We build motor-control cabinets, and the thyristor modules in them need a proper fan-cooled, finned heat sink. Each module loses 150 W. The duct gives 2 m/s of air at 40 °C, blowing front to back, and the face under the module must stay at or below 80 °C. The module has a 93 x 20 mm foot and two M5 screws 80 mm apart. Its 400 V terminals sit 30 mm above the foot, and flat copper bars leave them sideways, so keep live metal 5.5 mm clear of the sink. Fitters change modules from the rear.

Space is 210 mm wide, 110 mm front to back and 225 mm high for the sink itself. Keep it under 3 kg, because one person fits it at arm's length. Some cabinets have a plate under it, others have two cross rails behind it, 140 mm apart. It should suit both with M6 hardware, and leave the module free to come out. It must take a 5 g transport shock, and separately a 100 N tug on the module from the cables. All its metal has to be earthed through one M6 lug.

We'll need about 1,000 a year, and I'd like them to cost us no more than 80 dollars each. We're a small metalworking shop. Our biggest press gives 120 tonnes and we have no brazing furnace. I can't pay for large dedicated tooling either.

The designer's answer:

**What 150 W and a rear-facing module ask for**

The seat may run 40 K above the air: 40 K / 150 W = 0.27 K/W. Three other demands shape the layout:

- Air runs front to back, so nothing broad may stand across the duct.
- The module faces the rear, and its bars leave sideways across the sink. The terminals must stand at least 5.5 mm beyond the rear of the cooling surface.
- The fixings must take the cable tug or the shock with the sink held only at its lower end, or only at the rear.

**Where the module sits in the air stream**

| Layout (for the bars: 20 levels of fins, 100 mm deep) | Result |
|---|---|
| Plate across the rear, fins forward | A 210 x 225 mm plate closes the duct |
| Upright bar at one side, one bank of 170 mm fins | 0.68 m² of plain surface, 57% effective: 0.39 m² |
| Upright bar in the middle, two banks | 0.61 m² of plain surface, 85% effective: 0.52 m² |

The middle bar wins. Its fins are short enough to stay warm to the tip, and heat leaves it on both sides. At an assumed 18 W/m²K the fins need 150 / (18 x 0.52) = 16 K, against 21 K for the single bank.

Each bank has 20 fins at 10 mm pitch. A fin reaches 81.5 mm from the end of its root and is 100 mm long in the direction of the air. The sink is 27 + 2 x 81.5 = 190 mm wide, 100 mm deep and 204 mm high.

**One piece or many**

A single extrusion would have a bar as deep as the fins. That bar alone, 38 x 100 x 204 mm, weighs 2.1 kg. With about 1.6 kg of blades it breaks the 3 kg limit unless the bar is narrowed or channels are milled out. Either way its die would have to span about 280 mm corner to corner, the kind of large tooling that the brief rules out. Copper has 3.3 times the density of aluminium, so this shape would weigh about 8 kg.

Separate fins allow a base only 34 mm deep. The fins stand 33 mm beyond it at front and rear, and their roots form an open channel 27 mm wide. The module goes in the rear one.

**Holding 40 fins without a furnace**

| Joint | Verdict |
|---|---|
| Brazing | No furnace, and the heat would undo the temper |
| Epoxy | Costs little temperature, but needs dosing and curing, and may insulate fins from earth |
| Crimping | Metal to metal, one press stroke for all fins |

I choose the crimp. Each groove is 5.5 mm deep and 3.8 mm wide. The fin's foot is 3.5 mm thick, which leaves 0.15 mm of play a side for easy insertion. A wedge blade then splits the land between two fins and spreads it onto both roots. The foot is thicker than the 3.2 mm neck, so the closed wall catches a shoulder of 0.15 mm a side. Four flutes, 0.1 mm deep, give each face of the foot some bite.

The blade displaces about 2.6 mm² of section per flank and the gap takes 1.1 mm². The remainder lifts the land by about 0.5 mm. The trough is 30 mm long, 2 mm short of each face of the base. I estimate 45 kN a blade. With 21 blades on the fuller side that is 945 kN, or 96 tonnes, to be proved on the press.

**The blade of the fin**

Heat flow falls towards the tip, so the metal does too: from 2.4 mm through the section to 1.5 mm. Keeping 2.4 mm throughout would add about 0.37 kg. Both faces are ridged at 2.25 mm pitch. The ridges of one face lie over the valleys of the other, so the wall stays even. After rounding they are 0.57 mm deep and add about 14% to the surface, which I keep as margin.

**The base as a heat path**

The solid core between the groove floors is 27 x 34 = 918 mm². Ten fins lie beyond each end of the module seat. If all fins share equally, 37 W travels about 26 mm to reach them: 37 x 0.026 / (200 x 0.000918) = 5 K.

**Getting the copper bars past the fins**

Fin ends stand 50 mm from the middle of the base, and its rear face 17 mm. A seat raised by 9.5 mm puts the terminals at 17 + 9.5 + 30 = 56.5 mm, which is 6.5 mm clear. The raised metal costs 0.0095 / (200 x 0.023 x 0.098) = 0.021 K/W, or 3 K. The seat is 23 x 98 mm, with 2 mm to the roots on each side. It has two M5 threads 80 mm apart.

**Two ways to bolt it, one earth**

- Lower end: two M6 threads 16 mm apart. The lowest roots stay 5.25 mm off the plate.
- Rear face: two M6 threads 140 mm apart for pillars of at least 35 mm, which bring the rails past the fin ends.
- Earth: one M6 thread, 12 mm below the upper end.

With the sink on its lower end, 100 N at the far end of the module gives 100 x 148.5 = 14.9 Nm. Tipping over the rear or front edge, the far screw sees 14,850 x 25 / (25² + 9²) = 526 N. A slanting pull at the terminals has a lever of up to 166 mm, which makes that about 590 N. A 5 g shock on about 2.7 kg, module included, gives 13.5 Nm. Screws tightened to 4 kN stay clamped.

On 35 mm pillars, a sideways shock puts 132 N x 52 mm / 2 = 3.4 Nm on each. Across a pillar foot 10 mm wide that is about 690 N of lift, also below 4 kN. The 100 N tug acts 39.5 mm behind the pillars' joints with the base: 3.95 Nm, or 790 N even if one pillar takes it all.

**How each piece is made**

| Piece | Count | Material | Process | What it asks of the shape |
|---|---|---|---|---|
| Base | 1 | aluminium 6063-T6 | sawn flat bar, milled, drilled, tapped | straight grooves of one width, one disc-cutter pass each |
| Fin | 40 | aluminium 6063-T6 | extruded, sawn, deburred | one section, rounded ridges, blunt tip |

The fins use 4 km of profile a year, which justifies a small die. A grooved profile for the base would need a die over 200 mm wide for about 34 m a year, so I mill the grooves. Both pieces stay bare, which keeps coatings out of the joints and from under the earth lug.

No bought components go into the sink. The module, grease, screws, pillars and lug come with the cabinet.

**Order of assembly**

1. Degrease the roots and grooves. Lay the base in a comb jig that backs both ends.
2. Push 20 fins into each side, down to the groove floors and against an end fence.
3. Crimp both banks in one stroke between opposed blades, so that the bar stays straight.
4. Skim the seat flat within 0.05 mm, Ra 1.6, now that the press can no longer disturb it.
5. Drill and tap the lower end. Cut earlier, those threads would be squeezed oval. The rear threads lie in line with the blades too, so cutting them must also move to this step; so far only the lower end is planned that way.
6. Check for loose fins, wash, and pack with the tips protected.

**Check against the brief**

| Target | Verdict |
|---|---|
| 210 x 110 x 225 mm | Met: 190 x 100 x 204 mm |
| Under 3 kg | Met: 2.5 kg |
| Seat at 80 °C or less | To be tested. Fins 16 K, core 5 K and seat 3 K; joints, spreading and warming of the air bring the estimate to 30 K, so 70 °C |
| Module foot and screws | Met: 98 x 23 mm seat, M5 at 80 mm |
| 5.5 mm to live metal | Met: 6.5 mm |
| Plate or rails, module removable | Met: M6 for both; the module comes out between rails up to 40 mm wide |
| 5 g, and 100 N tug | Met by calculation at the screws; crimps to be tested |
| All metal earthed at one M6 lug | Thread provided; continuity through the crimps to be tested |
| 120 tonne press, no furnace | Estimated 96 tonnes, to be tested |
| No large dedicated tooling | Not shown. The fin die is small, but the comb jig and 41 crimping blades still need a design and a price |
| 80 dollars at 1,000 a year | Not costed. One small die, flat bar, single-pass grooves and one crimping stroke serve it; metal, machine time and labour must be priced before release |

**What I accept, and what stays open**

- The upper end carries a lip that reaches 15 mm over the right bank. It keeps the blade from one flank of the top fin, so that foot is pressed from below against the milled flank and holds less well. It also widens the bar from 38 to 53 mm. Nearly half the bar becomes chips: about 257 of 470 cm³ remains. This stays open: nothing in the brief needs the lip, so it must come off and the top land be crimped like the rest.
- Fins bend by hand. I estimate that 45 N at a tip reaches 0.6 of yield, so lift the sink by its base.
- Unbolted, it stands on a foot 34 mm deep and rocks at about 9° of tilt. It must be bolted down before it is left standing.
- A damaged fin cannot be replaced.

design.py (build123d, millimetres) builds the pieces and their assembly, and ends with product, the parts list, where each made piece names the folder of its shop programs. Its other words: bodies: what moves as one, the first standing still; joins: how the copies of a body hold; order: each copy with the way it comes from, and how far; stands: false if it is held, hung or bolted down; mounted: what a wall, door or bench holds; set: formed after fitting; yearly: how many are made in a year; spec: the ratings, loads, sizes and flows of such a product.

FILE: design.py
"""Double-sided heat sink: two banks of serrated fins crimped into the edges of one base."""
from build123d import *


# Banks
FIN_COUNT = 20  # in each bank
FIN_PITCH = 10
CHANNEL_W = 27  # between the roots of the two banks

# Fin
FIN_L = 100  # along the ridges
FIN_REACH = 81.5
ROOT_L = 5.5  # foot, shoulder and neck: what stands in the groove
FOOT_L, FOOT_T, FOOT_R = 3.7, 3.5, 0.4
SHOULDER_L = 0.3
NECK_T = 3.2
TIP_T = 1.5
RIDGE_COUNT, RIDGE_PITCH = 33, 2.25
RIDGE_H, RIDGE_R = 0.8, 0.5  # height to the sharp corners, and their rounding
FLUTE_COUNT, FLUTE_PITCH = 4, 0.7  # fine grooves on the foot
FLUTE_R, FLUTE_DEPTH = 0.4, 0.1

# Base
BASE_T = 34
BASE_W = CHANNEL_W + 2 * ROOT_L
END_MARGIN = 7  # from the middle of the last fin
BASE_L = (FIN_COUNT - 1) * FIN_PITCH + 2 * END_MARGIN
GROOVE_PLAY = 0.15  # on each side of the foot before crimping
GROOVE_W = FOOT_T + 2 * GROOVE_PLAY
LIP_REACH, LIP_T = 15, 4.5

# Crimp: a wedge blade splits each land down past the flutes, and spreads it onto both roots
CRIMP_L = 30  # the blade stops short of both faces
TROUGH_W, TROUGH_FLOOR, TROUGH_DEPTH = 1.6, 0.6, 5.5  # left by the blade
BITE = 0.02  # of each flank into the root
SWELL = 0.5  # the lands rise by the metal that the shut grooves have no room for

# Rear face: standard "sink 20" seat for a 93 x 20 x 30 power module. It is raised so that
# flat bars on the terminals pass the fins with more than the 5.5 clearance for 400 V
SEAT_W, SEAT_L, SEAT_H = 23, 98, 9.5  # skimmed after crimping: flat within 0.05, Ra 1.6
SEAT_Y = BASE_T / 2 + SEAT_H
MODULE_SCREW_PITCH = 80
MODULE_Z = [(BASE_L + side * MODULE_SCREW_PITCH) / 2 for side in (-1, 1)]

# Fixings, two in the lower end for a chassis and two at the rear for pillars, and an earth point
END_FIXING_PITCH, REAR_FIXING_PITCH = 16, 140
END_FIXING_Y = [side * END_FIXING_PITCH / 2 for side in (-1, 1)]  # drilled and tapped after crimping
REAR_FIXING_Z = [(BASE_L + side * REAR_FIXING_PITCH) / 2 for side in (-1, 1)]
EARTH_Z = BASE_L - 12
M5, M6 = (5, 0.8), (6, 1)  # diameter and pitch: for the module, and for all the others
THREAD_DEPTH, CORE_DEPTH, MOUTH_CHAMFER = 12, 15, 0.3

# The end of each root: the right bank, then the left, which is turned over
FIN_Z = [END_MARGIN + i * FIN_PITCH for i in range(FIN_COUNT)]
FIN_PLACES = [Pos(0, 0, z) * Rot(0, turn, 0) * Pos(CHANNEL_W / 2, 0, 0) for turn in (0, 180) for z in FIN_Z]
# The lip keeps the blade out, so the foot under it is pressed against the milled flank
RIGHT_GROOVE_Z = [*FIN_Z[:-1], FIN_Z[-1] - GROOVE_PLAY]
TROUGH_Z = [END_MARGIN + (i - 0.5) * FIN_PITCH for i in range(FIN_COUNT + 1)]


def root_flank(side):
    """Corners of the root's upper (1) or lower (-1) flank, from the foot to the neck."""
    return [(0, side * FOOT_T / 2), (FOOT_L, side * FOOT_T / 2), (FOOT_L + SHOULDER_L, side * NECK_T / 2)]


def blade_face(side, lag):
    """Crests and valleys of one face of the tapering blade, starting lag half pitches after the root."""
    steps = 2 * RIDGE_COUNT
    taper = (NECK_T - TIP_T - RIDGE_H) / 2 / steps
    wave = [(ROOT_L + (i + lag) * RIDGE_PITCH / 2, side * (NECK_T / 2 - i * taper - i % 2 * RIDGE_H))
            for i in range(steps + 1 - lag)]
    return wave + [(FIN_REACH, side * TIP_T / 2)]


def make_fin():
    """Extruded blade. The ridges of one face lie over the valleys of the other, as in a wave."""
    upper = root_flank(1) + blade_face(1, lag=0)
    lower = root_flank(-1) + blade_face(-1, lag=1)
    with BuildPart() as fin:
        with BuildSketch(Plane.XZ) as section:
            Polygon(*lower, *reversed(upper), align=None)
            fillet(section.vertices().filter_by_position(Axis.X, ROOT_L, FIN_REACH), RIDGE_R)
            fillet(section.vertices().group_by(Axis.X)[0], FOOT_R)
            with Locations(((FOOT_R + FOOT_L) / 2, 0)):
                with GridLocations(FLUTE_PITCH, FOOT_T + 2 * (FLUTE_R - FLUTE_DEPTH), FLUTE_COUNT, 2):
                    Circle(FLUTE_R, mode=Mode.SUBTRACT)
        extrude(amount=FIN_L / 2, both=True)
    return fin.part


def both_sides(upper):
    """A closed outline from its upper side and the mirror image of that."""
    return [(x, -z) for x, z in upper] + upper[::-1]


def along_banks(right, left):
    """Places in the base's section, level with the groove floors and facing outward, at these heights."""
    return Locations(*[Pos(CHANNEL_W / 2, z) for z in right], *[Pos(-CHANNEL_W / 2, z) * Rot(Z=180) for z in left])


def make_base(crimped=True):
    """The bar that carries both banks, as crimped or with its grooves still open."""
    from_end, from_floor = (Align.CENTER, Align.MIN), (Align.MIN, Align.CENTER)
    crest = ROOT_L + SWELL
    flank = [(x, z - BITE) for x, z in [*root_flank(1), (crest, NECK_T / 2)]]
    wedge = [(crest - TROUGH_DEPTH, TROUGH_FLOOR / 2), (crest, TROUGH_W / 2)]
    tapped = [(M5, (0, 1, 0), [(0, SEAT_Y, z) for z in MODULE_Z]),
              (M6, (0, 1, 0), [(0, BASE_T / 2, z) for z in [*REAR_FIXING_Z, EARTH_Z]]),
              (M6, (0, 0, -1), [(0, y, 0) for y in END_FIXING_Y])]
    with BuildPart() as base:
        with BuildSketch(Plane.XZ):
            Rectangle(BASE_W, BASE_L, align=from_end)
            with Locations((BASE_W / 2, BASE_L - LIP_T)):
                Rectangle(LIP_REACH, LIP_T, align=Align.MIN)
            with along_banks(RIGHT_GROOVE_Z, FIN_Z):
                Rectangle(ROOT_L, GROOVE_W, align=from_floor, mode=Mode.SUBTRACT)
        extrude(amount=BASE_T / 2, both=True)
        with BuildSketch(Plane.XZ.offset(-BASE_T / 2)):
            with Locations((0, BASE_L / 2)):
                Rectangle(SEAT_W, SEAT_L)
        extrude(amount=-SEAT_H)
        for (d, pitch), outward, mouths in tapped:
            with Locations(*[Plane(mouth, z_dir=outward) for mouth in mouths]):
                CounterSinkHole(d / 2, d / 2 + MOUTH_CHAMFER, THREAD_DEPTH, counter_sink_angle=90)
                Hole((d - pitch) / 2, CORE_DEPTH)
        if crimped:
            with BuildSketch(Plane.XZ):  # the lands, spread onto the roots
                with along_banks([0], [BASE_L]):
                    Rectangle(crest, BASE_L, align=Align.MIN)
                with along_banks(FIN_Z, FIN_Z):
                    Polygon(*both_sides(flank), align=None, mode=Mode.SUBTRACT)
                with along_banks(FIN_Z[-1:], []):  # the lip's land stays as milled
                    Rectangle(crest, END_MARGIN, align=Align.MIN, mode=Mode.SUBTRACT)
            extrude(amount=CRIMP_L / 2, both=True)
            with BuildSketch(Plane.XZ):  # the troughs
                with along_banks(TROUGH_Z[:-1], TROUGH_Z):
                    Polygon(*both_sides(wedge), align=None)
            extrude(amount=CRIMP_L / 2, both=True, mode=Mode.SUBTRACT)
    return base.part


if __name__ == "__main__":
    base, fin = make_base(), make_fin()
    assembly = Compound(children=[
        Location((0, 0, 0)) * base,  # Base-1
        *[place * fin for place in FIN_PLACES],  # Fin
    ])

FINS = [f"Fin-{i + 1}" for i in range(2 * FIN_COUNT)]
product = {
    "name": "Double-sided inserted-fin heat sink",
    "yearly": 1000,
    "pieces": {
        "Base": {"folder": "base", "material": "aluminium 6063-T6", "finish": "aluminium", "set": True},
        "Fin": {"folder": "fin", "material": "aluminium 6063-T6", "finish": "aluminium"},
    },
    "bodies": {"sink": ["Base-1", *FINS]},
    "joins": [["Base-1", name, "crimp"] for name in FINS],
    # A comb jig with an end fence holds the fins square and centred, and backs both ends of the base.
    # Opposed blades then crimp both banks in one stroke, so that the bar stays straight.
    "order": [
        {"put": ["Base-1"]},
        {"put": FINS[:FIN_COUNT], "from": [1, 0, 0], "travel": 2 * ROOT_L + LIP_REACH},
        {"put": FINS[FIN_COUNT:], "from": [-1, 0, 0], "travel": 2 * ROOT_L},
    ],
    "stands": False, "mounted": ["Base-1"],  # in service it is bolted to the user's chassis
    "spec": {
        "size": [CHANNEL_W + 2 * FIN_REACH, FIN_L, BASE_L],
        "grams": 2500,
        "mates": [["Base-1", "sink 20", [0, SEAT_Y, BASE_L / 2], [0, 1, 0]],
                  *[["Base-1", "M6", [0, BASE_T / 2, z], [0, 1, 0]] for z in [*REAR_FIXING_Z, EARTH_Z]],
                  *[["Base-1", "M6", [0, y, 0], [0, 0, -1]] for y in END_FIXING_Y]],
        # The sink carries no load current: these are the ratings assumed for the module that it cools
        "volts": 400, "amps": 100, "hz": 50, "ka": 2, "watts_lost": 150,
        "cooling": "AF",  # the user's fan, 2 m/s along the ridges
    },
}
